Survey firms map quarries, farmland and corridors from sites with no runway and no room for a launcher. Their crews need a fixed-wing survey drone that takes off and lands vertically, then cruises on its wing long enough to cover a working area in one flight. It travels in a car, so it must come apart. The wings, removed most often, must go on and off without tools.

We sell to these firms directly. Crews land on short grass and gravel, fly in light rain, and change the payload between jobs. The standard payload is a mapping camera that we already supply. Its body is 96 x 58 x 34 mm, with a 52 mm lens standing 18 mm out of one large face and a 1/4-20 tripod thread in a long side. It takes 12 V.

This is a premium product. Buyers pay for endurance and low mass, but a hundred aircraft a year cannot carry expensive tooling.

| Need | Target or limit |
|---|---|
| Volume | 100 a year |
| Payload | 2 kg, exchangeable from below |
| Take-off mass with full payload | 7 kg at most |
| Cruise | 1 hour with the camera, at about 20 m/s |
| Supply | 25 V battery; 1,600 W at most in hover |
| Flight load | 3 g at full mass |
| Span | 1.8 m at most |
| Longest packed piece | 950 mm |
| Weather | IP54, -10 to +40 °C |

# The design

**What the mass limit asks for**

Seven kilos less a 2 kg payload leaves 5 kg for the aircraft, or 5.35 kg with the 0.35 kg camera module. The battery alone takes 2.7 kg. Formed-sheet shells put the aircraft at about 5.8 kg with the camera, an estimate still to be weighed. That makes 7.45 kg with full payload, so I size every load on 7.45 kg, or 73 N.

**Lift and cruise with the same rotors**

| Layout | Result |
|---|---|
| Four lift rotors and a cruise motor | Adds about 157 g (motor 132, propeller 15, controller 10), and the lift rotors are dead drag in cruise |
| Tilting rotors | Each pivot carries 32 N and passes motor leads for 44 A; four 21 g actuators add 84 g before bearings |
| Four rotors fixed at a slant | No extra drive; thrust is less well aimed in cruise |

I choose the fixed slant. The shafts lean 33° forward from upright. The aircraft rears up until the discs are level, climbs, then lowers its nose. The shafts stand about 50° to the wing chord, so each newton of thrust gives about 0.64 N along the chord and 0.77 N of lift.

The front pair carries an estimated 56% of the weight: 73 x 0.56 / 2 = 20 N each. These 10 x 5.5 inch propellers take about 0.27 N m at 17 N, so 20 N needs 0.32 N m. The direct-drive 2816 motors are rated at 0.34 N m and peak at 0.52 N m and 32 N. Two ball bearings, 19 mm apart, carry each 5 mm shaft. Diagonal rotors turn alike. Differences in thrust and torque give roll and yaw, so the wings need no moving surfaces or wiring.

**Two frames instead of arms, legs and a boom**

A central fuselage with four arms would also need legs and a tail boom, each with its own joint. Two S-shaped side frames, 436 mm apart, do all three jobs. Each carries two rotors, two feet and one end of the tailplane. The inner tips of the front propellers stay at least 14 mm outside the canopy's widest line (218 - 127 - 77).

Each frame is two pressed 0.5 mm aluminium shells bonded at the middle, with a nylon spine lapping the seam. Thin sheet can't hold a thread, so flanged aluminium hard points pass through nylon blocks. Motor seats and tailplane screws clamp on metal, and no plastic can creep in the joint.

A frame slides over the body's main tube and is held by two M3 screws. One rear rotor at its peak turns the frame about the tube with 32 N x 225 mm = 7.2 N m. Taken by the rear hard point alone, 72 mm behind the tube, that is 100 N. A 3 g landing on the rear feet, with 109 N on each at 189 mm from the tube, makes it 286 N; on the front feet, at 340 mm, it is 515 N. Whether the nylon round the hard point bears that has to be worked out.

**Wings that come off by hand**

A one-piece spar for this span would break the 950 mm packing limit. Each panel therefore has its own 14 x 12 mm carbon spar, which slides 115 mm into the 16 x 14.1 mm main tube. A 6 mm pin 90 mm behind it fixes the incidence, and a snap catch holds the panel.

The wing area is 0.305 m², of which each panel has 40%. At 3 g a panel lifts 88 N, centred 274 mm from its root:

- Spar at the root: 24 N m / 124 mm³ = 194 MPa.
- Main tube at the centre rib: 88 N x 459 mm / 160 mm³ = 252 MPa.
- Outer spar, 8 x 6 mm, where the first one ends: 49 N x 168 mm / 34 mm³ = 242 MPa.

All three ignore the skins' help. Whether the tubes bear them isn't shown: the supplier has to state their bending strength, and they need a proof load.

ABS moves far more with temperature than carbon. Each spar is therefore bonded in one rib and slides in the rest. The outer spar's skin shrinks about 0.9 mm over 347 mm in a 30 K drop, and its socket leaves 2.5 mm.

**One moving surface**

The elevator turns 25° each way at 72% of the tail chord. Full dynamic pressure on all of it gives 245 Pa x 0.029 m² x 24.5 mm = 0.17 N m. The servo is rated at 0.3 N m, and its arm and the horn are both 17 mm long.

**Hanging the battery and payload**

The battery stands 4 mm ahead of the centre section, as far aft as it can go, yet the aircraft stays slightly nose-heavy; the elevator angle that trims it is still to be calculated. Its front stop is a bulkhead bonded from wall to wall, so the pod's walls take the load as well as its thin floor. Behind it, a frame of two bulkheads and two rails joins the pod to the centre section and carries the payload on four screws. One cut corner of the payload bay prevents a module from going in backwards.

**Power, rain and heat**

Hover at 1,600 W on a pack run down to 19 V draws 84 A, and the motors' combined peak is 176 A. A 100 A fuse would open at that peak in about 20 s, sooner when warm from hover, and the aircraft would fall. The pack therefore has a slow 150 A fuse. The peak is 117% of its rating, which it holds for over a minute, while full thrust, 128 N against 73 N of weight, lasts only seconds. The plug takes 180 A at peak. A short circuit draws an estimated 25 V / 35 mΩ = 700 A even from the smaller pack named below; the fuse then clears in about 2 s, in which the 8 AWG leads warm by some 70 K. The thinner 12 AWG pair of a shorted controller would melt in that time, so the power board has a 70 A fuse for each pair, which peaks at 44 A. At 700 A that fuse opens in about 0.1 s, and the pair warms by some 25 K. All three times are to be confirmed on the pack.

The boards sit in a gasketed, vented box, and the four speed controllers are potted. Finned sinks cool the controllers. Motor leads run through the centre section, one sealed connector per frame, and the frames. The servo lead climbs the right boom. A switch under the nose cuts the controllers' inputs.

**Pieces and how they are made**

| Pieces | Material and process | What it asks of the shape |
|---|---|---|
| Frame shells | 5052 aluminium, cut and pressed | Rounded edges, split at the middle |
| Wing, tail, body and canopy skins | ABS sheet, 0.5 to 1 mm, formed | Open shells |
| Ribs in the flat, webs, fins | ABS sheet, laser-cut | Constant thickness |
| Spines, cores, formers, bulkheads, end ribs | PA12, powder-printed | Free shape, no tooling |
| Feet | Chloroprene rubber, moulded | A pocket that the core leaves in one straight pull |
| Motor seats; hard points | 6061 aluminium, milled; turned | Simple set-ups |
| Heat sinks | 6063 extrusion, sawn and slotted | Straight fins |
| Motors, battery, controllers, servo, carbon tubes, camera | Bought | |

Laminated shells would be lighter but need lay-up hours for every aircraft. I keep formed sheet, but its mass breaks the 7 kg limit on the large pack and stays open until the lighter one is proven. A pad on each front leg carries nothing in this build.

**Assembly and service**

Leads go in before frames, wings and centre section are closed. The frames are then screwed to the body, the tailplane to the booms, and the wings snap on. Propellers, payload and battery follow. Two elastic loops release the canopy for battery changes. A motor comes off with its seat after two screws.

**Check against the brief**

| Target | Verdict |
|---|---|
| 2 kg payload | Not shown on the 27 Ah pack: 0.32 N m of 0.34 is too close for an estimate. At the 6.61 kg below it is about 0.29 N m; to be tested |
| 7 kg take-off | Missed on the 27 Ah pack: about 7.45 kg. Each aircraft therefore needs a second pack for full payload, not in the model yet, of 18 Ah in the same case, with twelve cells of about 70 g fewer: 7.45 - 12 x 0.07 = 6.61 kg, which leaves 0.39 kg for errors in the estimate. The aircraft has to be weighed and balanced with that pack, and the pack tested at hover current and full thrust; the camera keeps 27 Ah for its hour |
| 1 hour at 20 m/s | To be tested. Two minutes of hover use 2 Ah of 27, so cruise may average 25 A with no reserve. At full mass the wing needs a lift coefficient of 0.98 if it carries everything, which is high: stall speed and the rotors' share of the lift must be worked out |
| 25 V, 1,600 W | Voltage met: 25.2 V full. At 73 N the shafts take about 1,300 W, so motors and controllers must reach 81% efficiency; hover power to be tested |
| 3 g | To be proof-loaded; 252 MPa in the main tube |
| Span | Met: 1,636 mm over the pitot holder |
| Longest piece | Met: frame about 920 mm from corner to corner (883 x 248 mm), propellers off |
| IP54 | Missed at the motors: they are open, with lacquered windings, and IP5X bars a 1 mm wire from their 5.6 mm holes. Their bases are open too, so closed motors must replace them, unless the brief is changed to exempt them. The rest is to be tested |
| -10 to +40 °C | Spar movement allowed for; battery and cooling to be tested |
| Wings without tools | Met: a press on the catch frees each panel, and the left one's pitot hose pulls off its barb by hand |
| Camera and payload change | Met: after four screws the module drops out, with about 64 mm to spare above flat ground. Its leads have push-fit plugs without latches, which part by hand once they hang 40 mm below the pod. Their way then grows from 40 to about 92 mm, so they have 100 mm of slack, folded behind the rear bulkhead; the model draws them taut |
| 100 a year, cost | No injection moulds; not costed: press tools, forming tools and the feet's mould still need quotes |

The boom ends set the length of the legs. Level discs need 327 mm x tan 33° = 212 mm under them, and they have 253 mm. On legs 60 mm shorter they would have 193 mm and touch at 28°, before the discs are level, and the rear propellers would pass only 29 mm above the ground. As it is, the boom ends touch at 38°, and the rear propellers pass 104 mm above the ground at rest and 96 mm with the discs level. The price is about 30 g and a longer lever on the frame joints.

Two weak spots remain on the ground. The boom ends have no skids: a hard landing that rears the aircraft past 38° would load the frame joints far more than the rotors do, so it needs skids, then a drop test. Short grass has 96 mm under the rear propellers; stones thrown up from gravel need a trial. Long grass is still out.

design.py (build123d, millimetres) builds the pieces and their assembly, and ends with product, the parts list, where each made piece names the folder of its shop programs. Its other words: bodies: what moves as one, the first standing still; joins: how the copies of a body hold; joints: a tree, each at 0 in the pose drawn; loops: pins that close a linkage; cables: drawn only; order: each copy with the way it comes from, and how far; show: about six seconds of the product at work; yearly: how many are made in a year; spec: the ratings, loads, sizes and flows of such a product; drives: what moves each axis; tools: tool points with their payload; balances: it walks, flies, swims or balances. Part 1 of 4:

FILE: design.py
"""Fixed-wing VTOL survey drone: four rotors fixed at a slant, two S-shaped side frames, plug-in wings and an elevator.
x runs aft from the wing root's leading edge, y to the right wing, z up from the floor."""
import math
from functools import cache
from itertools import accumulate

from build123d import *


SIDES = (-1, 1)  # left, right
GLUE, SEAM = 0.15, 0.09  # bond line; how far a formed shell stands back from its seams
SKIN, CENTRE_SKIN, EDGE = 0.5, 1, 0.5  # wall of wings and tailplane, and of the centre section; half their trailing edge
CREEP = 2.5  # room at a spar's free end: skins grow with heat and carbon doesn't, so each spar is bonded in one rib and slides in the others
M3_CLEAR, WASHER_T, LARGE_WASHER_T, INSERT_D, INSERT_LONG, INSERT_HOLE = 3.4, 0.5, 0.8, 4, 4, 6
SKIN_HOLE, HEAD_CLEAR, SINK_HEAD = 3.6, 7, 6.72  # for M3 through a skin, round its head, and the countersink of ISO 10642
PILOT, TAPPING_CLEAR = 1.7, 2.5  # for 2.2 thread-forming screws
POINT_D, POINT_FLANGE, POINT_CHAMFER, POINT_SHORT, POINT_LONG = 6, (9, 1.5), 0.5, 14, 24  # hard points: flanged aluminium bushes, tapped M3
M3_CORE, POINT_TAPPED, POINT_DRILLED = 2.5, 12.5, 15
SLEEVE_LONG, SLEEVE_HEAD = 8, (8.5, 2.5)  # under each tail screw

# Side frames: outline in x, z, from the front foot over the boom and back round the rear leg
FRAME_Y, FRAME_HALF, FRAME_ROUND, FRAME_WALL = 218, 9, 8, 0.5
FRAME_IN, FRAME_OUT = FRAME_Y - FRAME_HALF, FRAME_Y + FRAME_HALF
FRAME_LINE = [
    (-252, 4), (-261, 8), (-264, 17), (-259, 34), (-216, 106), (-184, 143), (-153, 166), (-114, 190), (-78, 209), (-40, 222), (0, 230), (45, 234),
    (100, 230), (150, 220), (190, 213), (230, 211), (270, 217), (305, 232), (340, 257), (375, 286), (410, 308), (445, 320), (480, 323), (520, 319),
    (560, 307), (592, 289), (610, 272), (616, 262), (614, 253), (605, 250), (597, 255), (585, 266), (562, 279), (530, 291), (495, 298), (465, 297),
    (435, 288), (406, 271), (381, 250), (357, 226), (331, 204), (300, 184), (268, 170), (240, 163), (222, 157), (214, 144), (220, 122), (244, 78),
    (283, 21), (286, 12), (281, 4), (272, 3), (264, 8), (247, 29), (203, 96), (155, 153), (120, 175), (80, 186), (40, 189), (0, 186), (-40, 179),
    (-80, 166), (-120, 149), (-151, 131), (-190, 96), (-233, 29), (-239, 17), (-243, 8)]
NOTCH, NOTCH_DEEP, POINT_NOTCH = 11, 2.5, (7.2, 1.3)  # where leads and hard points pass through a frame's edge
SPINE_HALF, SPINE_T, SPINE_JOINTS, TIE = 4.5, 0.8, (30, 339), (3, 1.5)  # the strip that laps the shells' seam from inside
TIES = [((-184, 143), (-166, 121)), ((-60, 216), (-50, 176)), ((22, 232), (22, 188)), ((36, 233), (36, 189)), ((205, 212), (222, 157)), ((172, 136), (214, 142)),
        ((277, 219), (290, 179)), ((385, 293), (403, 269)), ((455, 321), (458, 296)), ((580, 297), (567, 276))]
LEG_PAD = (-97, 152)
FRONT_FOOT = [(0, -251.5, 10, 7), (2, -251.5, 18, 13), (6, -251.5, 26, 19), (11, -251.5, 29.5, 21.5), (14, -251.5, 30, 22)]  # z, x, length, width
REAR_FOOT, REAR_LEG_LEAN = [(0, 278, 18, 13), (3, 277, 28, 19), (12, 274, 35, 22), (26, 265, 40, 23)], 32

# Rotors: seats in x, z; the thrust leans forward from upright by SLANT
SLANT, FRONT_SEAT, REAR_SEAT = 33, (-142, 182), (353, 210)
SEAT_T, SEAT_EARS, MOTOR_PCD, LEAD_AT, LEAD_HOLE, PHASE_D = 3.5, 21, 19, 11.5, 7, 5
BOSS_BORE = 8.6  # passes a 3.5 bullet plug beside the other two leads
SEAT_CORNERS = [(31, 0, 5), (10, 12.5, 8), (-10, 12.5, 8), (-31, 0, 5), (-10, -12.5, 8), (10, -12.5, 8)]
CAN_D, BELL_TOP, SHAFT_D, BEARINGS_AT = 35, 36.5, 5, (2, 21)
STATOR_D, STATOR_AT, STATOR_HIGH, STATOR_BORE = 28, 8.5, 16, 13  # size 2816
TOOTH, RING_R = 2.5, 15.8  # width of the stator's teeth; inside of the steel ring behind the magnets
PROP_R, PROP_PITCH, HUB_D, HUB_HIGH = 127, 140, 18, 8.5  # 10 x 5.5 inch
BLADE = [(6, 12, 6, 14), (16, 13, 5, 26), (28, 20, 3.4, None), (44, 26, 2.8, None), (62, 26, 2.3, None), (82, 22, 1.8, None), (102, 17, 1.4, None), (118, 12, 1, None), (PROP_R, 7, 0.8, None)]  # radius, chord, thickness, angle
BLADES_AT = (48, 125, 37, -24)  # front left, front right, rear left, rear right

# Wing and body: s runs along the chord, h square to it. An aerofoil is (y, leading edge, chord, rise of the top, depth of the bottom)
WING_ANGLE = 6.5
WING = Pos(0, 0, 204) * Rot(0, WING_ANGLE, 0)
WING_ROOT, WING_TIP = (FRAME_OUT, 0, 248, 23.5, 4.5), (810, 29, 174, 13.5, 3)
CAP, PLUG = 6, 8  # end ribs: what shows, and what lies inside the skins
TIP_ROUND = [(0, 1), (2.5, 0.93), (4.5, 0.72), (5.6, 0.45), (CAP, 0.22)]
WING_RIBS, RIB_T = {"Inner rib": 315, "Second rib": 385, "Middle rib": 455, "Fourth rib": 540, "Outer rib": 625, "Last rib": 710}, 2
RIB_NOSE, RIB_END, RIB_RIM = 0.03, 0.8, 3  # shares of the chord; what is left round a lightening hole
STRIP_T, STRIP_BACK, STRIP_NOTCH, STRIP_H = 1.5, 0.95, 2.5, 0.05  # the nose strips, which back the skins' seam and space the ribs
SPAR_AT, SPAR_D, SPAR_SPAN, MAIN_D = (88, 10), 14, (110, 462), 16
MAIN_HALF = FRAME_OUT - 1.5  # the main tube is bonded in the left centre rib alone, and its ends stay inside the frames in the cold
OUTER_SPAR_AT, OUTER_SPAR_D, OUTER_SPAR_SPAN = (68, 5.5), 8, (311, 802)
PIN_AT, PIN_D, PIN_LONG = (178, 5), 6, 28
PIN_TAPER, SPAR_TAPER, MAIN_CHAMFER = (4, 1.75), (3, 0.6), 0.5  # lead-ins of the wing joint: length, and what they take off the radius
CATCH_S, CATCH_WIDE, HOOK_H, HOOK_T, BARB, CATCH_TRAVEL, CATCH_PLAY, BARB_PLAY = 51, 8, 17, 3, 1.3, 2.3, 0.4, 0.6
CATCH_STOP, CATCH_TILT, CATCH_ROOM = 11, 0.6, 1  # the button tips as it is pressed: the floor that stops it, the slope that lands its heel flat, and the room behind it
LEAF_UNDERSIDE = [(26, 16.1, 3), (30, 17.3, 0), (CATCH_S - CATCH_WIDE / 2, 20.5, 1.5)]  # the leaf tapers toward the button
HOOK_WAY = (HOOK_H - 2.5, 10)  # middle and height of the hook's way into the frame
TONGUE, TONGUE_H = (4, 2, 7.5), 15  # on the catch; it runs in the root rib and takes the pull off the leaf
CATCH_PLATE = (14, 16, 1)
HOSE_AT, HOSE_D, HOSE_HOLE, HOSE_OUT_Y = (107, 5), 4, 4.5, -262
PITOT_Y, PITOT_H, PITOT_SPAN, PITOT_D, PITOT_WALL, PITOT_PEG, PITOT_SLIT = -818, 5.5, (-5, 98), 3, 0.5, (80, 4.5), 0.6
CENTRE, CENTRE_H, CENTRE_END = (0, 56, 142, 12.5, 12.5), 11.5, 200
CENTRE_RIB_Y, CENTRE_RIB_T, CENTRE_WAYS = 42, 6, ((66.5, 12.5, 7), (112, 11, 13), (131, 11, 10), (151, 11.5, 8))  # s, h and size of the leads' holes
POD_SCREWS, POD_GRIP, CENTRE_DRAINS = ((74.5, 2.5), (166, 7.2)), 7, [(125, side * y) for side in SIDES for y in (90, 180)]  # s, and h of the insert
COUPLINGS, HEAD_WAY, CORE_WEB = ((108, 11), (160, CENTRE_H)), 9.6, 9  # the rear one lies midway between the skins, where the section is thin
CONNECTOR_AT, CONNECTOR, PLUG_DEEP, SOCKET_DEEP, SOCKET_EARS, SOCKET_FLOAT = (135, 11), (28, 11), 14, 10, (32, 3, 1.5), 0.4  # ears: over both, behind the face, thick
DIPOLE_AT, DIPOLE_Y, DIPOLE_LEAN = (44, 11), 200.5, (31, -47)
PUCK_AT, PUCK_D, PUCK_H = (117, -116), 45, 25.5
BARB_AT, BARB_LEAN = (116, -181, 28), 50

# Pod: its right half in s, y
POD_HALF = [(-162, 60, 30), (-80, 63, 600), (20, 55, 500), (65, 50.5, 300), (160, 49, 200), (215, 38, 32)]  # corners and their radii
POD_RIM, POD_FLOOR, POD_ROUND, POD_DRAFT, POD_WALL = -3, -63, 8, 3, 1
FLOOR_TOP = POD_FLOOR + POD_WALL + GLUE
BATTERY, BATTERY_ROUND, BATTERY_S, BATTERY_PLAY, TRAY_TOP, TRAY_STOP, STRAP = (136, 96, 97), 10, -16, 1, -58, 3, (25, 1.5)
TRAY_WIDE, TRAY_ROUND, STOP_WIDE, STOP_HIGH, LIMBER = 76, 14, 36, 22, 8  # LIMBER: the arches in the tray's bulkhead
QS8, QS8_H, QS8_GRIP, QS8_PITCH, QS8_DEEP, BATTERY_LEAD = (13, 31, 24), -26, 18, 14, 12, 6  # the QS8 socket on the pack's front, its plug and 8 AWG leads
SWITCH_AT, SWITCH_D, SWITCH_LONG, SWITCH_WAY = (-130, 0), 12, 20, (43, -57.8)  # under the nose; y and h of its lead beside the battery
CAMERA, CAMERA_AT, LENS_D, FILTER_D, FILTER_T = (96, 58, 34), (118, -26), 52, 49, 1.5
BAY, BULKHEADS, BAY_SCREW_Y, CARRIER_T, DRAINS = (104, 74), (59, 177), 24, 2.5, [(40, -18), (40, 18), (198, 0)]
BAY_PAD = 6.5  # the carrier's pads reach through the floor and bear on the bulkheads
BAY_KEY = 9  # one corner of bay and spigot is cut off, so that a module goes in one way only
STUD_H, STUDS, LOOP_D, LOOP_OUT, LOOP_HOOK_H, WAIST = -47, (-159.7, 212.7), 3, 6, -19, 5
STUD_SPIGOT, STUD_HOLE, STUD_D, STUD_GROOVE, STUD_LONG, STUD_CHAMFER = (4, 3.8), 4.2, 9, (LOOP_OUT - 1.7, LOOP_OUT + 1.7), 9.5, 0.5
DOUBLER, DOUBLER_DOWN, KEY, KEY_PLAY = (50, 20, 2), 6.5, (12, 6, 8), 0.2  # behind each stud; the notch for the canopy's key: mouth, floor, depth
CANOPY_WALL, CANOPY_DRAFT, FORMER_GLUE = 0.8, 0.03, 0.195
CROWN_HALF, CROWN_T, CROWN_ENDS = 6, 1.1, (-214, 10, 238)  # the formers' strips, which lap the canopy's seam from inside
CANOPY_ROWS = [  # x, half width, bottom, top, widest line, fullness
    (-224, 7, 191, 200, 195, 3), (-222, 20, 183, 209, 195, 3), (-216, 35, 174, 219, 194, 3.1), (-200, 58, 163, 235, 192, 3.3),
    (-170, 73, 154, 248, 190, 3.4), (-120, 77, 145, 256, 188, 3.5), (-60, 73, 138, 260, 186, 3.5), (0, 64, 131, 268, 184, 3.3),
    (50, 56, 126, 277, 182, 3), (100, 49, 122, 280, 178, 2.9), (150, 48, 118, 273, 174, 2.8), (190, 49, 115, 256, 170, 2.7),
    (216, 44, 115, 232, 166, 2.7), (231, 31, 122, 202, 162, 2.6), (238, 17, 137, 180, 159, 2.6), (240, 6, 151, 165, 158, 2.6)]
CANOPY_CUT = [(-235, 162, 0), (-150, 169, 400), (-50, 172, 300), (20, 180, 60), (48, 196, 30), (54, 220, 30), (68, 241, 16), (118, 239, 7), (124, 224, 3), (202, 210, 8), (209, 146, 8), (252, 144, 0), (252, 100, 0), (-235, 100, 0)]

# Avionics deck on the centre section
DECK_H, ESC, ESC_S, ESC_Y, PAD_T, PAD_SQUEEZE = 26, (17, 40, 6), (85, 111), 40, 1.5, 0.4
SINK_S, SINK_Y, SINK_LONG, SINK_BASE, SINK_SCREWS, SINK_SLOT = 98, 41, 44, 2, (-7, 3), 7
FIN_COUNT, FIN_THICK, FIN_PITCH, FIN_HIGH = 12, 1.5, 4, 4.5
SINK_WIDE, SINK_H = FIN_PITCH * (FIN_COUNT - 1) + FIN_THICK, DECK_H + ESC[2] + PAD_T - PAD_SQUEEZE
LEAD_WINDOW, RISER, HOSE_RISER = (104, 54, 31, 12), (132, 0, 14), (153.5, -21.3, 5)
BOX_S, BOX_HALF, BOX_WALL, BOX_STEP, BOX_FLOOR, BOX_RIM, BOX_FLANGE = (56, 199), 27.5, 1, 122.5, 42, 44, 3  # the boards' box, inside
GASKET_T, SEAL_T, SQUEEZED, LID_TOP, LID_SLOPE, LID_EAR_T = 2, 3, 0.7, 66, (165, 53), 2  # foam; where the lid begins to fall, and its height at the rear
LID_H, LID_SCREWS = BOX_RIM + GASKET_T * SQUEEZED, [(s, side * 34.5) for s in (63, 165) for side in SIDES]
GLAND, GLAND_H, VENT, GROMMET_YS, GROMMET_H = (28, 11, 3), 50.5, (150, 0, 12), (-8, 8), 34
VENT_PATCH = (19, 19, 0.3)
BOARD_T, BOARD_HOLE, BOARD_CORNER = 1.6, 3.2, 3
POWER_BOARD, POWER_NOSE, POWER_HOLES, POWER_AT = (68, 48), 10, (58, 38), (101, 0, 44)
PILOT_BOARD, PILOT_HOLES, PILOT_AT, DAMPER = (56, 52), (46, 42), (169, 0, 42), 12
POWER_PORTS = {"autopilot": (29, 0), "payload 1": (-19, 19), "payload 2": (-19, -19), "servo": (27.5, -10.5)}
PILOT_PORTS = {"controllers": (-17, -10.5), "servo": (-17, 0), "power": (-17, 11), "satellite": (-9, -11), "airspeed": (-9, 0), "camera": (-9, 11), "radio": (21, 9), "safety": (23, -9.5)}
FEED_XS, FEED_Y, FEED_PITCH, FEED_D, FEED_WINDOW = (-12, 14), 9.5, 8, 3.2, (102, 0, 38, 26)  # the controllers' supply wires, in the power board and the box's floor
INLET_X = -38.5  # the battery leads' pads
RADIO, RADIO_S, AIRSPEED, AIRSPEED_S = (55, 30, 10), 167.5, (18, 12, 10), 178

# Tailplane: an inverted section with a nearly flat top
TAIL = Pos(435, 0, 349) * Rot(0, 5, 0)
TAIL_FOIL, TAIL_HALF = (0, 0, 176, 2.5, 13.5), 295
HINGE, HINGE_GAP, HINGE_YS, KNUCKLE, HINGE_PIN, TAIL_RIB = (127, -1.6), (1.1, 1.7), (-FRAME_Y, 0, FRAME_Y), 2.2, 2, 14
LIGHT_RIB_YS, TAIL_RIB_NOSE = (-145, -75, 75, 145), 6
TAIL_SCREWS, TAIL_SCREW_H = (53, 108), (1.9, 1.4)
TAIL_SPAR_AT, TAIL_SPAR_D, ELEVATOR_SPAR_AT, ELEVATOR_SPAR_D = (32, -5), 8, (142, -2.2), 3
TAIL_SPAR_HALF = TAIL_HALF - CAP - CREEP
WEB_T, STABILISER_WEB_S, ELEVATOR_WEB_S = 2, 123, 133  # their aft faces
TAIL_PLUG_S, TAIL_PLUG_H, JR_SOCKET, JR_PLUG, JR_DEEP = 80, -14.5, (10.5, 4, 18), (8, 2.6, 14), 9  # JR servo connectors
SERVO, SERVO_AT, SERVO_AXIS, ARM, ARM_Y, ROD_Y, ROD_D = (30, 30, 10), (63, 34), (70, -5.5), 17, 14, 10.5, 2  # under the tailplane
SERVO_BAY, COVER_H, COVER_SCREWS = (63, 36.5, 34, 51), -15.3, ((42.5, 36.5), (83.5, 36.5))
SERVO_LUGS, SERVO_LUG, SERVO_SOCKET_AT = ((44.5, 24), (81.5, 45)), (6, 1.5), (61, 56, -6)
HORN_SCREW_S, HORN_SCREW_YS, HORN_T = 135, (-3.5, 3.5), 3.5
EYE, EYE_REAMED = 2.03, 2.05  # the hinges' and the horn's eyes, as printed and as reamed

# Fins, in x, z, and where their lugs stand on the boom
FIN_T, FIN_LUG_T, FIN_LUG_HIGH = 1.5, 3, 8
LARGE_FIN = [(306, 236, 6), (305, 292, 110), (358, 358, 62), (430, 350, 3), (428, 334, 9), (444, 329, 2), (443, 322, 2), (399, 308, 150), (335, 255, 200)]
SMALL_FIN = [(482, 295, 5), (517, 250, 150), (551, 225, 22), (601, 249, 8), (577, 271, 100), (520, 293, 120)]
LARGE_FIN_LUGS, SMALL_FIN_LUGS = ((345, 261), (421, 313)), ((500, 297), (577, 271))

LOW = (Align.CENTER, Align.CENTER, Align.MIN)
HIGH = (Align.CENTER, Align.CENTER, Align.MAX)


# ---- Curves and bodies that pieces are cut from

def across(y):
    """The plane of a side view at y; what is extruded from it by a positive amount goes to the left."""
    return Plane.XZ.offset(-y)


def spline(points):
    return Edge.make_spline([Vector(p) for p in points], parameters=list(range(len(points))))


def ring(*runs):
    """A face: each run is a smooth curve or a single corner, and straight lines join them."""
    edges = []
    for run, following in zip(runs, runs[1:] + runs[:1]):
        if len(run) > 1:
            edges.append(spline(run))
        if math.dist(run[-1], following[0]) > 1e-4:
            edges.append(Edge.make_line(run[-1], following[0]))
    return Face(Wire(edges))


def rounded(corners):
    """A face inside corners (u, v, radius)."""
    face = Face(Wire.make_polygon([Vector(u, v) for u, v, _ in corners]))
    for u, v, radius in corners:
        if radius:
            face = face.fillet_2d(radius, [face.vertices().sort_by_distance((u, v, 0))[0]])
    return face if face.normal_at().Z > 0 else -face


def window(u, v, long, wide=None, radius=2, angle=0):
    """A round hole, or an oblong one with rounded corners."""
    if wide is None:
        return Pos(u, v) * Face(Wire.make_circle(long / 2))
    return Pos(u, v) * Rot(0, 0, angle) * rounded([(a * long / 2, b * wide / 2, radius) for a, b in ((1, 1), (-1, 1), (-1, -1), (1, -1))])


def grid(long, wide):
    return [(a * long / 2, b * wide / 2) for a in SIDES for b in SIDES]


def facing(point, way):
    return Plane(origin=point, z_dir=way).location


def handed(part):
    with BuildPart() as other:
        mirror(part, about=Plane.XZ)
    return other.part


@cache
def rim_points(line):
    """Points and directions round a smooth closed outline that runs clockwise, and how far round it each of them lies."""
    curve = Edge.make_spline([Vector(*p) for p in line], periodic=True).geom_adaptor()
    marks = [0.0, *accumulate(math.dist(a, b) for a, b in zip(line, line[1:] + line[:1]))]
    steps = [a + (b - a) * f for a, b in zip(marks, marks[1:]) for f in (0, 0.5)] + marks[-1:]
    at = lambda m: Vector(curve.Value(m % marks[-1]))
    return [(at(m), (at(m + 0.01) - at(m - 0.01)).normalized()) for m in steps], steps


def pillow(line, levels, plane, span=8):
    """A solid through one outline, set in by so much at each height: levels of (height, inset)."""
    spots, steps = rim_points(tuple(line))
    cuts, wires = [*range(0, len(spots) - 3, span), len(spots) - 1], []
    for high, inset in levels:
        points = [p + way.cross(Vector(0, 0, 1)) * inset + Vector(0, 0, high) for p, way in spots]
        pace = lambda k, j: spots[k][1] * ((points[k] - points[j]).length / (spots[k][0] - spots[j][0]).length)
        wires.append(plane * Wire([Edge.make_spline(points[a:b + 1], [pace(a, a + 1), pace(b, b - 1)], parameters=[m - steps[a] for m in steps[a:b + 1]], scale=False) for a, b in zip(cuts, cuts[1:])]))
    return Solid.make_loft(wires)


def frame_levels(wall=0.0, start=0):
    return [((FRAME_HALF - wall) * math.sin(math.radians(a)) if a else SEAM, FRAME_ROUND - (FRAME_ROUND - wall) * math.cos(math.radians(a))) for a in range(start, 91, 15)]


@cache
def frame_body(wall=0.0, start=0):
    """The frame set in by wall, from so many degrees round its edge to its left face."""
    return pillow(FRAME_LINE, frame_levels(wall, start), Plane.XZ)


def frame_bed():
    """What is bonded over the frame is cut to this."""
    return frame_body(-GLUE, -90)


@cache
def frame_edge(x, z):
    """The place on the frame's edge nearest x, z: its Z points out of the frame, its Y to the right."""
    curve = Edge.make_spline([Vector(u, 0, v) for u, v in FRAME_LINE], periodic=True)
    point = curve.closest_points((x, 0, z))[0]
    way = curve.tangent_at(point)
    return Plane(origin=point, x_dir=way, z_dir=way.cross(Vector(0, 1, 0))).location


def side_view(place):
    return place.position.X, place.position.Z


def on_wing(s, h):
    return side_view(WING * Pos(s, 0, h))


def seat_place(front):
    """Under a motor seat: Z along the shaft, X toward the wing."""
    x, z = FRONT_SEAT if front else REAR_SEAT
    return Pos(x, 0, z) * Rot(0, -SLANT if front else 180 - SLANT, 0)


def seat_gap(front):
    """From a seat down to the frame's edge, under the lead hole."""
    lead = seat_place(front) * Pos(LEAD_AT, 0, 0)
    return round((frame_edge(*side_view(lead)).position - lead.position).length, 1)


def seat_points(front):
    return [seat_place(front) * Pos(way * SEAT_EARS, 0, 0) for way in SIDES]


TAIL_POINTS = [TAIL * Pos(s, 0, h - SLEEVE_LONG) for s, h in zip(TAIL_SCREWS, TAIL_SCREW_H)]


def hard_points():
    """A frame's three short and three long hard points: place, length, the spine that holds the flange, and what is bonded round the end."""
    far, near = seat_points(False)
    return [*((place, POINT_SHORT, "Front spine", "Front boss") for place in seat_points(True)), (near, POINT_SHORT, "Middle spine", "Rear boss"),
            (far, POINT_LONG, "Boom spine", "Rear boss"), *((place, POINT_LONG, "Boom spine", "Tail pad") for place in TAIL_POINTS)]


def edge_under(place):
    """The place on the frame's edge where a place's Z crosses it."""
    down = 0
    for _ in range(4):
        edge = frame_edge(*side_view(place * Pos(0, 0, down)))
        down = (place.inverse() * edge).position.Z
    return edge


def foil_point(section, side, t, inset=0.0):
    """A point of an aerofoil at t, the root of the share of its chord; side 1 is the top. NACA four-digit law."""
    y, lead, chord, upper, lower = section
    high = upper if side > 0 else lower
    rise = high * (2.969 * t - 1.26 * t ** 2 - 3.516 * t ** 4 + 2.843 * t ** 6 - 1.036 * t ** 8) + EDGE * t * t
    way = math.atan2(high * (2.969 - 2.52 * t - 14.064 * t ** 3 + 17.058 * t ** 5 - 8.288 * t ** 7) + 2 * EDGE * t, 2 * chord * t)
    return lead + chord * t * t + inset * math.sin(way), y, side * (rise - inset * math.cos(way))


def foil_t(section, s):
    return math.sqrt((s - section[1]) / section[2])


def foil_run(section, side, t0, t1, inset=0.0):
    return [foil_point(section, side, t0 + (t1 - t0) * k / 14, inset) for k in range(15)]


def land(section, side, wall, t):
    """Where a skin's face, set in by wall, meets the seam, toward the nose (t = 0) or the trailing edge (t = 1)."""
    inside = 0.55
    for _ in range(40):
        middle = (inside + t) / 2
        inside, t = (middle, t) if side * foil_point(section, side, middle, wall)[2] > SEAM else (inside, middle)
    return t


def skin_face(section, side, t0=0, t1=1, wall=SKIN):
    """A skin in section; its ends lie at the chord plane, where top and bottom are bonded."""
    outer = foil_run(section, side, t0 or land(section, side, 0, 0), t1)
    inner = foil_run(section, side, land(section, side, wall, 1) if t1 == 1 else t1, t0 or land(section, side, wall, 0), wall)
    return ring(outer, [(*outer[-1][:2], side * SEAM)], inner) if t1 == 1 else ring(outer, inner)


def foil_face(section, top=(0, 1), bottom=None, inset=0.0):
    """An aerofoil between two values of t on its top, and two on its bottom."""
    return ring(foil_run(section, 1, *top, inset), foil_run(section, -1, *(bottom or top)[::-1], inset))


def rib_face(section, s0, s1, wall=SKIN):
    """The room between two skins from s0 to s1, less the bond line."""
    return foil_face(section, (foil_t(section, s0), foil_t(section, s1)), inset=wall + GLUE)


def lightening(section, s0, s1, rim=RIB_RIM):
    """A hole in a rib from s0 to s1, in s, h."""
    (low0, high0), (low1, high1) = [[foil_point(section, side, foil_t(section, s), rim)[2] for side in SIDES] for s in (s0, s1)]
    radius = min(2, 0.4 * (high0 - low0), 0.4 * (high1 - low1))
    return rounded([(s0, low0, radius), (s1, low1, radius), (s1, high1, radius), (s0, high0, radius)])


def at_y(section, y):
    return y, *section[1:]


def wing_section(y):
    share = (y - WING_ROOT[0]) / (WING_TIP[0] - WING_ROOT[0])
    return tuple(a + (b - a) * share for a, b in zip(WING_ROOT, WING_TIP))


def wing_room(y):
    section = wing_section(y)
    return rib_face(section, section[1] + RIB_NOSE * section[2], section[1] + RIB_END * section[2])


def tip_faces(section, top=(0, 1), bottom=None):
    y, lead, chord, upper, lower = section
    return [foil_face((y + out, lead, chord, upper * share, lower * share), top, bottom) for out, share in TIP_ROUND]


def centre_bed():
    return Pos(0, 0, CENTRE_H) * Solid.extrude(foil_face(at_y(CENTRE, -FRAME_IN), inset=-GLUE), (0, 2 * FRAME_IN, 0))


def tail_bed():
    return Solid.extrude(foil_face(at_y(TAIL_FOIL, -TAIL_HALF)), (0, 2 * TAIL_HALF, 0))


def tail_span(moving, side):
    """The values of t between which the stabiliser, or the elevator, lies."""
    gap = HINGE_GAP[side < 0]
    return (foil_t(TAIL_FOIL, HINGE[0] + gap), 1) if moving else (0, foil_t(TAIL_FOIL, HINGE[0] - gap))


@cache
def pod_body(wall=0.0, rim=POD_RIM):
    """The pod set in by wall, with its drafted sides carried up to rim."""
    plan = rounded(POD_HALF + [(s, -y, radius) for s, y, radius in POD_HALF[::-1]]).outer_wire()
    inset = wall + (POD_RIM - rim) * math.tan(math.radians(POD_DRAFT))
    with BuildPart() as tub:
        extrude(Pos(0, 0, rim) * Face(plan.offset_2d(-inset) if inset else plan), amount=rim - POD_FLOOR - wall, dir=(0, 0, -1))
        draft([side for side in tub.faces() if abs(side.normal_at().Z) < 0.5], Plane.XY.offset(rim), -POD_DRAFT)
        fillet(tub.edges().group_by(Axis.Z)[0], POD_ROUND - wall)
    return tub.part


@cache
def canopy_rows(count=40):
    """Rows at even steps along curves that pass through CANOPY_ROWS and never overshoot them."""
    rows = CANOPY_ROWS
    steps = [math.hypot(b[0] - a[0], 1.5 * max(abs(v - u) for u, v in zip(a[1:4], b[1:4]))) for a, b in zip(rows, rows[1:])]
    rates = [[(v - u) / h for u, v in zip(a, b)] for a, b, h in zip(rows, rows[1:], steps)]
    slopes = [rates[0], *([2 * p * q / (p + q) if p * q > 0 else 0 for p, q in zip(a, b)] for a, b in zip(rates, rates[1:])), rates[-1]]
    out = []
    for i in range(count):
        s, k = i * sum(steps) / (count - 1), 0
        while k < len(steps) - 1 and s > steps[k]:
            s, k = s - steps[k], k + 1
        t, h = s / steps[k], steps[k]
        out.append([(1 + 2 * t) * (1 - t) ** 2 * a + t * (1 - t) ** 2 * h * p + t * t * (3 - 2 * t) * b + t * t * (t - 1) * h * q for a, b, p, q in zip(rows[k], rows[k + 1], slopes[k], slopes[k + 1])])
    return out


@cache
def canopy_body(wall=0.0, past=0.0):
    """The right half of the canopy, set in by wall and carried on past the centre plane."""
    rows, wires = canopy_rows(), []
    for k, (x, half, low, top, mid, full) in enumerate(rows):
        a, b = rows[max(k - 1, 0)], rows[min(k + 1, len(rows) - 1)]
        grow = [way * (b[i] - a[i]) / (b[0] - a[0]) for i, way in ((1, 1), (2, -1), (3, 1))]
        shift = wall * math.sin(math.atan(sum(grow) / 3))
        less = [wall * math.hypot(1, g) - shift * g for g in grow]
        half, low, top, points = half - less[0], low + less[1], top - less[2], []
        for j in range(17):
            out, up = math.sin(j * math.pi / 16), math.cos(j * math.pi / 16)
            size = (abs(out) ** full + abs(up) ** full) ** (-1 / full)
            y = max(half * out * size, SEAM)
            points.append(Vector(x + shift, y, mid + up * size * ((top - mid if up > 0 else mid - low) - CANOPY_DRAFT * y)))
        pace = half * math.pi / 16
        curve = Edge.make_spline(points, [Vector(0, way * pace, -CANOPY_DRAFT * pace) for way in (1, -1)], parameters=list(range(17)), scale=False)
        skirt = [points[-1] + Vector(0, -past, -0.1 * past), points[0] + Vector(0, -past, 0.1 * past)] if past else []
        back = [points[-1], *skirt, points[0]]
        wires.append(Wire([curve, *(Edge.make_line(p, q) for p, q in zip(back, back[1:]))]))
    return Solid.make_loft(wires)


# ---- Side frames

def frame_notches():
    """Trimmed out of a shell's rim for leads and hard points, in x, z; they lie under a boss or the tail pad"""
    notch = lambda edge, long, deep: window(*side_view(edge), long, 2 * deep, 1, math.degrees(math.atan2(Plane(edge).x_dir.Z, Plane(edge).x_dir.X)))
    near, far = LEAD_AT - NOTCH / 2, SEAT_EARS + POINT_NOTCH[0] / 2
    cuts = [notch(edge_under(seat_place(front) * Pos((near + far) / 2, 0, 0)), far - near, NOTCH_DEEP) for front in (True, False)]
    cuts += [notch(edge_under(place), *POINT_NOTCH) for place in (seat_points(True)[0], seat_points(False)[0], *TAIL_POINTS)]
    return cuts + [notch(edge_under(TAIL * Pos(TAIL_PLUG_S, 0, 0)), JR_SOCKET[0] + 2, POINT_NOTCH[1])]


def frame_windows(inner):
    """Pierced in a shell's flank, in x, z; they lie under the wing or the centre section"""
    cuts = [window(*on_wing(*SPAR_AT), MAIN_D + 1), *(window(*on_wing(*at), POINT_D + 2 if inner else HEAD_WAY + 0.4) for at in COUPLINGS)]
    if inner:
        return cuts + [window(*on_wing(*CONNECTOR_AT), CONNECTOR[0] + 1, CONNECTOR[1] + 1, angle=-WING_ANGLE)]
    return cuts + [window(*on_wing(*PIN_AT), PIN_D + 3), window(*on_wing(CATCH_S, HOOK_WAY[0]), CATCH_WIDE + 3, HOOK_WAY[1], angle=-WING_ANGLE)]


@cache
def frame_shell(inner):
    with BuildPart() as shell:
        add(frame_body())
        add(frame_body(FRAME_WALL, -15), mode=Mode.SUBTRACT)
        extrude([Plane.XZ * cut for cut in frame_windows(inner) + frame_notches()], amount=2 * FRAME_HALF, both=True, mode=Mode.SUBTRACT)
    return shell.part


def make_left_outer_shell():
    return frame_shell(False)


def make_left_inner_shell():
    return handed(frame_shell(True))


def make_right_outer_shell():
    return handed(frame_shell(False))


def make_right_inner_shell():
    return frame_shell(True)


def spine_body(wall, half):
    """The frame set in by wall, as far as half to each side of its seam."""
    levels = [(y, FRAME_ROUND - (FRAME_ROUND - wall) * math.sqrt(1 - (y / (FRAME_HALF - wall)) ** 2)) for y in (-half, -half / 2, 0, half / 2, half)]
    return pillow(FRAME_LINE, levels, Plane.XZ)


@cache
def frame_spine():
    """Bonded inside both shells all round their seam: it aligns them, and its blocks bear the hard points' flanges"""
    points = [point[:2] for point in hard_points()]
    with BuildPart() as room:
        add(spine_body(FRAME_WALL + GLUE + SPINE_T, SPINE_HALF + 0.5))
        ties = [window((a[0] + b[0]) / 2, (a[1] + b[1]) / 2, math.dist(a, b) + 4, TIE[0], 0, math.degrees(math.atan2(b[1] - a[1], b[0] - a[0]))) for a, b in TIES]
        extrude([Plane.XZ * tie for tie in ties], amount=TIE[1] / 2, both=True, mode=Mode.SUBTRACT)
        with Locations(*[place * Pos(0, 0, -long) for place, long in points]):
            Box(POINT_D + 4, 2 * FRAME_HALF, POINT_LONG, align=LOW, mode=Mode.SUBTRACT)
    with BuildPart() as spine:
        add(spine_body(FRAME_WALL + GLUE, SPINE_HALF))
        add(room.part, mode=Mode.SUBTRACT)
        extrude([place * Pos(0, 0, -long - 1) * window(0, POINT_D, POINT_D + GLUE, 3 * POINT_D + GLUE, POINT_D / 2) for place, long in points], amount=POINT_LONG, mode=Mode.SUBTRACT)
        with Locations(*[seat_place(front) * Pos(LEAD_AT, 0, 0) for front in (True, False)]):
            Cylinder(NOTCH / 2, POINT_SHORT + 1, align=HIGH, mode=Mode.SUBTRACT)
        with Locations(TAIL * Pos(TAIL_PLUG_S, 0, TAIL_PLUG_H)):
            Box(JR_SOCKET[0] + 1, JR_SOCKET[1] + 1, JR_SOCKET[2], align=HIGH, mode=Mode.SUBTRACT)
    return spine.part


def spine_length(x0, x1):
    with BuildPart() as length:
        add(frame_spine())
        with Locations(((x0 + x1) / 2, 0, 0)):
            Box(x1 - x0 - 2 * GLUE, 2 * FRAME_HALF, 400, align=LOW, mode=Mode.INTERSECT)
    return length.part


def make_front_spine():
    return spine_length(-300, SPINE_JOINTS[0])


def make_middle_spine():
    return spine_length(*SPINE_JOINTS)


def make_boom_spine():
    return spine_length(SPINE_JOINTS[1], 700)


def hard_point(long):
    """What is screwed on bears on its end, so that no plastic lies in the clamp"""
    with BuildPart() as point:
        Cylinder(POINT_D / 2, long, align=HIGH)
        chamfer(point.edges().group_by(Axis.Z)[-1], POINT_CHAMFER)
        with Locations((0, 0, -long)):
            Cylinder(POINT_FLANGE[0] / 2, POINT_FLANGE[1], align=HIGH)
        Cylinder(1.5, POINT_TAPPED, align=HIGH, mode=Mode.SUBTRACT)
        Cylinder(M3_CORE / 2, POINT_DRILLED if long > POINT_DRILLED else 2 * long, align=HIGH, mode=Mode.SUBTRACT)
    return point.part


def make_short_hard_point():
    return hard_point(POINT_SHORT)


def make_long_hard_point():
    return hard_point(POINT_LONG)


def make_frame_core():
    """The block between the shells at the wing, the same from either side"""
    half = FRAME_HALF - FRAME_WALL
    cradle = CONNECTOR_AT[1] - CONNECTOR[1] / 2 - SOCKET_FLOAT
    ends = [CONNECTOR_AT[0] + way * (CONNECTOR[0] / 2 + SOCKET_FLOAT) for way in SIDES]
    with BuildPart() as core:
        extrude(Plane.XZ * rounded([(41, 3, 3), (72, 3, 0), (80, -1, 0), (96, -1, 0), (104, 2.5, 0), (168, 2.5, 0), (173, -1, 0), (185, -1, 3), (185, 10, 3), (168, 17.8, 3), (ends[1], 17.8, 0), (ends[1], cradle, 0),
                                    (ends[0], cradle, 0), (ends[0], 17, 0), (96, 21, 3), (41, 22, 2)]), amount=half, both=True)
        with BuildSketch(Plane.XZ):
            with Locations(SPAR_AT):
                Circle((MAIN_D + 0.3) / 2)
            with Locations(PIN_AT):
                SlotCenterToCenter(0.8, PIN_D + 0.3)
            with Locations(*COUPLINGS):
                Circle((POINT_D + 0.2) / 2)
            with Locations((CATCH_S, HOOK_WAY[0])):
                Rectangle(CATCH_WIDE + 2, HOOK_WAY[1])
            with Locations((69, 12.3)):
                RectangleRounded(17, 14, 3)
        extrude(amount=half, both=True, mode=Mode.SUBTRACT)
        for side in SIDES:
            with Locations(*[facing((s, side * CORE_WEB / 2, h), (0, side, 0)) for s, h in COUPLINGS]):
                Cylinder(HEAD_WAY / 2, half, align=LOW, mode=Mode.SUBTRACT)
            with Locations(facing((SPAR_AT[0], side * (half - 0.6), SPAR_AT[1]), (0, side, 0))):
                Cone(MAIN_D / 2, MAIN_D / 2 + 1, 1, align=LOW, mode=Mode.SUBTRACT)
            with Locations(facing((PIN_AT[0], side * (half - 2), PIN_AT[1]), (0, side, 0))):  # lead-in for the wing's pin
                Cone(PIN_D / 2 - 0.2, PIN_D / 2 + 2, 2.5, align=LOW, mode=Mode.SUBTRACT)
            with Locations((CONNECTOR_AT[0], side * (FRAME_HALF - SOCKET_EARS[1] - SOCKET_EARS[2] / 2), cradle)):  # the socket floats on its ears
                Box(SOCKET_EARS[0] + 2 * SOCKET_FLOAT, SOCKET_EARS[2] + SOCKET_FLOAT, 20, align=LOW, mode=Mode.SUBTRACT)
        with Locations((CATCH_S, 0, 22 - CATCH_PLATE[1])):
            Box(CATCH_PLATE[0] + 2 * GLUE, CATCH_PLATE[2] + 2 * GLUE, 20, align=LOW, mode=Mode.SUBTRACT)
    return core.part


def catch_plate_face():
    long, high, _ = CATCH_PLATE
    return window(0, 22 - high / 2, long, high, 1) - window(0, HOOK_H + 0.05 - 3.75, CATCH_WIDE + 2, 7.5, 0.5)


def make_catch_plate():
    with BuildPart() as plate:
        extrude(catch_plate_face(), amount=CATCH_PLATE[2])
    return plate.part


def motor_boss(front):
    gap = seat_gap(front)
    with BuildPart() as boss:
        for down, long, wide in ((0, 53, 22), (gap / 2, 53, 22), (gap + 4, 52, 21.5), (gap + 9, 47, 20)):
            with BuildSketch(Plane.XY.offset(-down)):
                SlotOverall(long, wide)
        loft()
        add(seat_place(front).inverse() * frame_bed(), mode=Mode.SUBTRACT)
        with Locations((LEAD_AT, 0, 0)):
            Cylinder((NOTCH - 0.6) / 2, gap + NOTCH_DEEP, align=HIGH)  # keeps the leads off the shells' edges
            Hole(BOSS_BORE / 2)
        with GridLocations(2 * SEAT_EARS, 0, 2, 1):
            Hole((POINT_D + GLUE) / 2)
        with Locations((-5.5, 0, 0)):  # pocket under the seat
            Cylinder(8.5, gap - 1.5, align=HIGH, mode=Mode.SUBTRACT)
    return boss.part


def make_front_boss():
    return motor_boss(True)


def make_rear_boss():
    return motor_boss(False)


def make_leg_pad():
    with BuildPart() as pad:
        for out, long, wide in ((6, 36, 8), (5, 44, 12), (2, 50, 14.5), (-7, 52, 14.5)):
            with BuildSketch(Plane(frame_edge(*LEG_PAD)).offset(out)):
                SlotOverall(long, wide)
        loft(ruled=True)
        add(frame_bed(), mode=Mode.SUBTRACT)
    return pad.part


def make_tail_pad():
    with BuildPart() as pad:
        with BuildSketch(Plane.XY.offset(-8)):
            with Locations((sum(TAIL_SCREWS) / 2 - 2, 0)):
                SlotOverall(80, 16)
        extrude(amount=-29)
        add(TAIL.inverse() * frame_bed(), mode=Mode.SUBTRACT)
        add(tail_bed(), mode=Mode.SUBTRACT)
        with BuildSketch():  # for the hard points and the servo's socket, and pockets
            with Locations(*[(s, 0) for s in TAIL_SCREWS]):
                Circle((POINT_D + GLUE) / 2)
            with Locations((TAIL_PLUG_S, 0)):
                Rectangle(JR_SOCKET[0] + 2 * GLUE, JR_SOCKET[1] + 2 * GLUE)
            with Locations((65.5, 0), (95, 0)):
                RectangleRounded(15, 12, 2)
        extrude(amount=-40, mode=Mode.SUBTRACT)
    return pad.part


def make_fin_lug():
    with BuildPart() as lug:
        with BuildSketch(across(FIN_T / 2)):
            Polygon((-6, -1.5), (6, -1.5), (3.8, FIN_LUG_HIGH + 1), (-3.8, FIN_LUG_HIGH + 1), align=None)
            with Locations((0, FIN_LUG_HIGH)):
                Circle(4)
                Circle(M3_CLEAR / 2, mode=Mode.SUBTRACT)
        extrude(amount=-FIN_LUG_T)
        with Locations((0, 0.5, 1.2)):
            Box(12, 8, 2.7, align=HIGH)
        with BuildSketch(Plane.YZ):
            with Locations((0, -FRAME_ROUND + 0.05)):
                Ellipse(FRAME_HALF + GLUE, FRAME_ROUND + GLUE)
        extrude(amount=8, both=True, mode=Mode.SUBTRACT)
    return lug.part


def fin_face(corners, lugs):
    return rounded(corners) - [window(*side_view(frame_edge(*lug) * Pos(0, 0, FIN_LUG_HIGH)), M3_CLEAR) for lug in lugs]


def make_large_fin():
    with BuildPart() as fin:
        extrude(fin_face(LARGE_FIN, LARGE_FIN_LUGS), amount=FIN_T)
    return fin.part


def make_small_fin():
    with BuildPart() as fin:
        extrude(fin_face(SMALL_FIN, SMALL_FIN_LUGS), amount=FIN_T)
    return fin.part


def foot_body(rows):
    with BuildPart() as body:
        for z, x, long, wide in rows:
            with BuildSketch(Plane.XY.offset(z)):
                with Locations((x, 0)):
                    SlotOverall(long, wide)
        loft(ruled=True)
    return body.part


def foot(rows):
    with BuildPart() as cap:
        add(foot_body(rows))
        add(frame_bed(), mode=Mode.SUBTRACT)
    return cap.part


def make_front_foot():
    return foot(FRONT_FOOT)


def make_rear_foot():
    return foot(REAR_FOOT)


# ---- Rotors

MOTOR_HOLES = [(MOTOR_PCD / 2 * math.cos(math.radians(a)), MOTOR_PCD / 2 * math.sin(math.radians(a))) for a in range(45, 360, 90)]


def make_motor_seat():
    with BuildPart() as seat:
        extrude(rounded(SEAT_CORNERS), amount=SEAT_T)
        with Locations((-SEAT_EARS, 0), (SEAT_EARS, 0)):
            Hole(M3_CLEAR / 2)
        with Locations((LEAD_AT, 0)):
            Hole(LEAD_HOLE / 2)
        with Locations(*[facing((x, y, 0), (0, 0, -1)) for x, y in MOTOR_HOLES]):  # motor pattern 4 x M3 on 19
            CounterSinkHole(M3_CLEAR / 2, SINK_HEAD / 2, counter_sink_angle=90)
    return seat.part

def make_lead_grommet():
    with BuildPart() as grommet:  # lines the seat's hole and grips the phase leads
        Cylinder(LEAD_HOLE / 2 + 0.4, 1, align=LOW)
        Cylinder(LEAD_HOLE / 2 + 0.1, SEAT_T, align=HIGH)
        Hole(PHASE_D / 2)
    return grommet.part


def make_motor_base():
    with BuildPart() as base:
        with BuildSketch():
            Circle(STATOR_BORE / 2 + 1)
            for angle in (45, 135):
                Rectangle(CAN_D - 3, 6, rotation=angle)
            with Locations(*MOTOR_HOLES):
                Circle(1.5, mode=Mode.SUBTRACT)
        extrude(amount=5)
        with BuildSketch(Plane.XY.offset(5)):
            Circle(CAN_D / 2 - 0.5)
            Circle(CAN_D / 2 - 2, mode=Mode.SUBTRACT)
        extrude(amount=-1.5)
        Cylinder(STATOR_BORE / 2, BEARINGS_AT[1] + 5, align=LOW)
        Hole(4.75)
        Cylinder(5.5, BEARINGS_AT[0] + 5, align=LOW, mode=Mode.SUBTRACT)
        with Locations((0, 0, BEARINGS_AT[1])):
            Cylinder(5.5, 5, align=LOW, mode=Mode.SUBTRACT)
    return base.part


def make_motor_stator():
    with BuildPart() as stator:
        with BuildSketch(Plane.XY.offset(STATOR_AT)):
            Circle(STATOR_D / 2)
            Circle(STATOR_D / 2 - 1, mode=Mode.SUBTRACT)
            with PolarLocations(STATOR_D / 2, 12, start_angle=15):
                Rectangle(4, 1.5, mode=Mode.SUBTRACT)
            with PolarLocations(10.2, 12):
                Rectangle(6.4, TOOTH)
            Circle(8)
            Circle(STATOR_BORE / 2, mode=Mode.SUBTRACT)
        extrude(amount=STATOR_HIGH)
    return stator.part


def make_motor_winding():
    with BuildPart() as coil:
        with BuildSketch(Plane.YZ.offset(8.3)):
            with Locations((0, STATOR_AT + STATOR_HIGH / 2)):
                SlotOverall(STATOR_HIGH + 6, 4.2, rotation=90)
                Rectangle(TOOTH, STATOR_HIGH, mode=Mode.SUBTRACT)
        extrude(amount=4.4)
    with BuildPart() as winding:
        with PolarLocations(0, 12):
            add(coil.part)
        with BuildSketch(Plane.XY.offset(STATOR_AT - 2)):
            Circle(9.2)
            Circle(7.5, mode=Mode.SUBTRACT)
        extrude(amount=1.5)
    return winding.part


def make_motor_bearing():
    with BuildPart() as bearing:  # 685ZZ
        Cylinder(5.5, 5, align=LOW)
        Hole(SHAFT_D / 2)
    return bearing.part


def make_motor_bell():
    with BuildPart() as bell:
        with BuildSketch(Plane.XZ):
            Polygon((RING_R, 7), (CAN_D / 2, 7), (CAN_D / 2, 30.5), (7, 30.5), (7, BELL_TOP), (3, BELL_TOP), (3, 28), (RING_R, 28), align=None)
        revolve(axis=Axis.Z)
        with PolarLocations(11, 6):
            Hole(2.8, 40)
        with BuildSketch(Plane.XY.offset(30.5)):
            with PolarLocations(15.4, 18):
                Rectangle(3.6, 1.6, rotation=25)
        extrude(amount=4)
    return bell.part


def make_motor_magnets():
    with BuildPart() as magnets:
        with BuildSketch(Plane.XY.offset(STATOR_AT)):
            Circle(RING_R)
            Circle(STATOR_D / 2 + 0.3, mode=Mode.SUBTRACT)
            with PolarLocations(RING_R - 1.5, 14):
                Rectangle(2.4, 1.2, mode=Mode.SUBTRACT)
        extrude(amount=STATOR_HIGH)
    return magnets.part


def make_motor_shaft():
    with BuildPart() as shaft:  # M6 for the nut, which draws propeller and bell onto the collar; its circlip lies under the lower bearing
        with BuildSketch(Plane.XZ):
            Polygon((0, 0.6), (2.4, 0.6), (2.4, 1.2), (3.4, 1.2), (3.4, 1.95), (2.48, 1.95), (2.48, 26.05), (3.4, 26.05), (4.5, 27), (4.5, 28), (3, 28), (3, 53), (2.5, 53.5), (0, 53.5), align=None)
        revolve(axis=Axis.Z)
    return shaft.part


@cache
def make_left_hand_propeller():
    return handed(make_right_hand_propeller())


@cache
def make_right_hand_propeller():
    """It pulls toward +z when it turns anticlockwise."""
    sections = []
    for radius, chord, thick, angle in BLADE:
        pitch = math.radians(angle) if angle else math.atan(PROP_PITCH / (2 * math.pi * radius))
        foil = (0, -0.42 * chord, chord, 0.7 * thick, 0.3 * thick)
        turned = lambda run: [(radius, -s * math.cos(pitch) + h * math.sin(pitch), -s * math.sin(pitch) * 0.8 + h * math.cos(pitch)) for s, _, h in run]
        sections.append(ring(turned(foil_run(foil, 1, 0, 0.98)), turned(foil_run(foil, -1, 0.98, 0))))
    with BuildPart() as blade:
        loft(sections)
    with BuildPart() as propeller:
        Cylinder(HUB_D / 2, HUB_HIGH)
        with PolarLocations(0, 2):
            add(blade.part)
        Hole(3.05)
    return propeller.part


# ---- Wing panels: the right one is drawn, in s, y, h

def wing_skin(side):
    with BuildPart() as skin:
        loft([skin_face(wing_section(y), side) for y in (WING_ROOT[0] + CAP + SEAM, WING_TIP[0] - CAP - SEAM)], ruled=True)
    return skin.part


def make_right_wing_top():
    return wing_skin(1)


def make_right_wing_bottom():
    return wing_skin(-1)


def make_left_wing_top():
    with BuildPart() as skin:
        add(handed(wing_skin(1)))
        with Locations((HOSE_AT[0], HOSE_OUT_Y)):
            Hole(HOSE_HOLE / 2, 40)
    return skin.part


def make_left_wing_bottom():
    return handed(wing_skin(-1))


@cache
def make_right_root_rib():
    y, stop, end = WING_ROOT[0], CATCH_STOP, CATCH_S + CATCH_WIDE / 2 + CATCH_ROOM
    with BuildPart() as rib:
        loft([foil_face(wing_section(at)) for at in (y, y + CAP)], ruled=True)
        loft([wing_room(at) for at in (y + CAP, y + CAP + PLUG)], ruled=True)
        with BuildSketch(across(y)):
            with Locations(SPAR_AT):
                Circle((SPAR_D + GLUE) / 2)
            with Locations(PIN_AT):
                Circle((PIN_D + GLUE) / 2)
        extrude(amount=-(CAP + PLUG), mode=Mode.SUBTRACT)
        # pockets from inside the panel
        extrude([across(y + 1.5) * rounded([(s0, -1, 2), (s1, -1, 2), (s1, h1, 2), (s0, h0, 2)]) for s0, s1, h0, h1 in ((62, 78, 20, 20.5), (98, 132, 20, 17.5), (135, 171, 17.8, 12.7))], amount=-20, mode=Mode.SUBTRACT)
        extrude(across(y) * lightening(WING_ROOT, 184, 220, 1.4), amount=1.2 - CAP, mode=Mode.SUBTRACT)
        extrude(across(y + CAP + 0.5) * rounded([(16, -0.5, 2), (58, -1, 2), (58, 20, 2), (34, 17, 20), (16, 12, 2)]), amount=-20, mode=Mode.SUBTRACT)
        with BuildSketch(across(y)):  # recess for the catch; its floor is the button's stop
            Polygon((18 - GLUE, 7), (26 + GLUE, 7), (26 + GLUE, stop), (end, stop), (end, 30), (18 - GLUE, 30), align=None)
        extrude(amount=-(4.5 + GLUE), mode=Mode.SUBTRACT)
        with BuildSketch(across(y + 4.5 + CATCH_PLAY)):  # room to slide beside leaf and tongue
            Polygon((26 + GLUE, stop), (end + TONGUE[0], stop), (end + TONGUE[0], 30), (26 + GLUE, 30), align=None)
        extrude(amount=TONGUE[1] + CATCH_PLAY + 0.3, mode=Mode.SUBTRACT)
    return rib.part


def make_left_root_rib():
    return handed(make_right_root_rib())


@cache
def make_right_catch():
    """A leaf along the wing root: pressing its button drops the barb from behind the frame's catch plate."""
    y, s0, s1 = WING_ROOT[0], CATCH_S - CATCH_WIDE / 2, CATCH_S + CATCH_WIDE / 2
    behind, heel = FRAME_Y - CATCH_PLATE[2] / 2 - BARB_PLAY, CATCH_STOP + CATCH_TRAVEL
    with BuildPart() as catch:
        extrude(across(y + 0.5) * rounded([(18, 7, 0), (26, 7, 0), *LEAF_UNDERSIDE, (s0, heel - CATCH_TILT, 0), (s1, heel + CATCH_TILT, 0), (s1, 26, 1.5), (s0, 26, 1.5), (s0, 22.6, 0), (30, 19.7, 40), (18, 16.3, 0)]), amount=-4)
        with BuildSketch(Plane.YZ.offset(s0)):  # hook, with a lead-in of 20 degrees
            Polygon((y + 1, HOOK_H - HOOK_T), (y + 1, HOOK_H), (behind, HOOK_H), (behind, HOOK_H + BARB), (behind - 0.6, HOOK_H + BARB), (behind - 6.5, HOOK_H - 0.8), (behind - 6.5, HOOK_H - HOOK_T), align=None)
        extrude(amount=CATCH_WIDE, dir=(1, 0, 0))
        with Locations((s1, y + 4.5, TONGUE_H)):
            Box(*TONGUE, align=(Align.MIN, Align.MAX, Align.MIN))
    return catch.part


def make_left_catch():
    return handed(make_right_catch())


def wing_rib_face(y):
    """A rib in the flat, to the room at its outer face"""
    section = wing_section(y + RIB_T / 2)
    lead, end = section[1], section[1] + RIB_END * section[2]
    bays = [(lead + 13, (lead + 75) / 2 - 1.5), ((lead + 75) / 2 + 1.5, 61), (113, 110 + (end - 110) / 2 - 4), (110 + (end - 110) / 2 - 1, end - 10)]
    holes = [window(*OUTER_SPAR_AT, OUTER_SPAR_D + GLUE), window(*HOSE_AT, HOSE_D + 1), *(lightening(section, *bay) for bay in bays)]
    holes.append(window(*SPAR_AT, SPAR_D + GLUE) if y < SPAR_SPAN[1] else lightening(section, 76, 101))
    return across(y + RIB_T / 2).to_local_coords(wing_room(y + RIB_T / 2)) - holes


def wing_rib(y):
    with BuildPart() as rib:
        extrude(wing_rib_face(y), amount=RIB_T, dir=(0, 0, 1))
    return rib.part


def make_inner_rib():
    return wing_rib(WING_RIBS["Inner rib"])


def make_second_rib():
    return wing_rib(WING_RIBS["Second rib"])


def make_middle_rib():
    return wing_rib(WING_RIBS["Middle rib"])


def make_fourth_rib():
    return wing_rib(WING_RIBS["Fourth rib"])


def make_outer_rib():
    return wing_rib(WING_RIBS["Outer rib"])


def make_last_rib():
    return wing_rib(WING_RIBS["Last rib"])


def nose_strip(ends, notches):
    """In s, y: ends are (y, leading edge, the ribs' noses), notches (y, the rib's nose, its thickness)"""
    with BuildPart() as strip:
        with BuildSketch():
            Polygon(*[(nose + STRIP_NOTCH, y) for y, _, nose in ends], *[(lead + STRIP_BACK, y) for y, lead, _ in ends[::-1]], align=None)
            for y, nose, thick in notches:
                with Locations((nose - GLUE, y)):
                    Rectangle(3 * STRIP_NOTCH, thick + 2 * GLUE, align=(Align.MIN, Align.CENTER), mode=Mode.SUBTRACT)
        extrude(amount=STRIP_T)
    return strip.part


def make_wing_nose_strip():
    nose = lambda y: wing_section(y)[1] + RIB_NOSE * wing_section(y)[2]
    ends = (WING_ROOT[0] + CAP + PLUG + GLUE, WING_TIP[0] - CAP - PLUG - GLUE)
    return nose_strip([(y, wing_section(y)[1], nose(y)) for y in ends], [(y, nose(y), RIB_T) for y in WING_RIBS.values()])


@cache
def make_right_wing_tip():
    y = WING_TIP[0] - CAP
    with BuildPart() as tip:
        loft(tip_faces(wing_section(y)))
        loft([wing_room(at) for at in (y - PLUG, y)], ruled=True)
        with Locations(facing((OUTER_SPAR_AT[0], OUTER_SPAR_SPAN[1] + CREEP, OUTER_SPAR_AT[1]), (0, -1, 0))):
            Cylinder((OUTER_SPAR_D + GLUE) / 2, 2 * PLUG, align=LOW, mode=Mode.SUBTRACT)
        with Locations(facing((PITOT_PEG[0], y - 5, PITOT_PEG[1]), (0, 1, 0))):
            Cylinder((4 + GLUE) / 2, 20, align=LOW, mode=Mode.SUBTRACT)
        extrude([across(y + 2) * lightening(wing_section(y), *bay, 2) for bay in ((38, 62), (85, 122), (124, 163))], amount=PLUG + 2, mode=Mode.SUBTRACT)
    return tip.part


def make_left_wing_tip():
    with BuildPart() as tip:
        add(handed(make_right_wing_tip()))
        with Locations(facing((HOSE_AT[0] + 1.5, -WING_TIP[0], HOSE_AT[1]), (0, -1, 0))):
            Hole((HOSE_D + 2) / 2, CAP + 1)
    return tip.part


PITOT_SCREW = Pos(87, PITOT_Y - 4, PITOT_H + 4.5)


def make_pitot_holder():
    """A slit clamp on the left tip: one screw draws it shut on the probe."""
    with BuildPart() as holder:
        extrude(Plane.XY.offset(PITOT_H) * rounded([(68, -807, 0), (70, -821, 2), (85, -825.5, 6), (92, -825.5, 2), (92, -807, 0)]), amount=5, both=True)
        fillet(holder.edges().filter_by(Plane.XY), 0.8)
        add(make_left_wing_tip(), mode=Mode.SUBTRACT)
        with Locations(facing((PITOT_PEG[0], -812, PITOT_PEG[1]), (0, 1, 0))):
            Cylinder(2, 12, align=LOW)
        with Locations(facing((PITOT_SPAN[1], PITOT_Y, PITOT_H), (1, 0, 0))):
            Hole((PITOT_D + 0.1) / 2)
        with Locations((PITOT_PEG[0], PITOT_Y, PITOT_H)):
            Box(30, 10, PITOT_SLIT, align=(Align.CENTER, Align.MAX, Align.CENTER), mode=Mode.SUBTRACT)
        with Locations(PITOT_SCREW):
            Cylinder(2.25, 1, align=LOW, mode=Mode.SUBTRACT)
            Cylinder(TAPPING_CLEAR / 2, 4.5, align=HIGH, mode=Mode.SUBTRACT)
            Hole(PILOT / 2)
    return holder.part


def tube(d, bore, long):
    with BuildPart() as length:
        Cylinder(d / 2, long, align=LOW)
        Hole(bore / 2)
    return length.part


def tapered(d, bore, long, taper):
    """A rod or tube whose first end is ground to a lead-in."""
    with BuildPart() as length:
        with BuildSketch(Plane.XZ):
            Polygon((bore / 2, 0), (d / 2 - taper[1], 0), (d / 2, taper[0]), (d / 2, long), (bore / 2, long), align=None)
        revolve(axis=Axis.Z)
    return length.part


def make_main_tube():
    with BuildPart() as main:
        add(tube(MAIN_D, SPAR_D + 0.1, 2 * MAIN_HALF))
        chamfer(main.edges().filter_by(GeomType.CIRCLE).group_by(SortBy.RADIUS)[0], MAIN_CHAMFER)
    return main.part


def make_pitot_probe():
    return tube(PITOT_D, PITOT_D - 2 * PITOT_WALL, PITOT_SPAN[1] - PITOT_SPAN[0])


# ---- Centre section, pod and canopy, in s, y, h

def centre_windows():
    """Ways for the phase leads, the signal leads, the puck's lead and the pressure hose"""
    s, y, long, wide = LEAD_WINDOW
    return [*(window(s, side * y, long, wide) for side in SIDES), window(*RISER), window(*HOSE_RISER), window(*PUCK_AT, 9), window(BARB_AT[0], BARB_AT[1] + 9, 7, 16)]


POD_SCREW_SPOTS = [(s, side * CENTRE_RIB_Y, h) for side in SIDES for s, h in POD_SCREWS]
CENTRE_HOLES = [at[:2] for at in POD_SCREW_SPOTS] + CENTRE_DRAINS
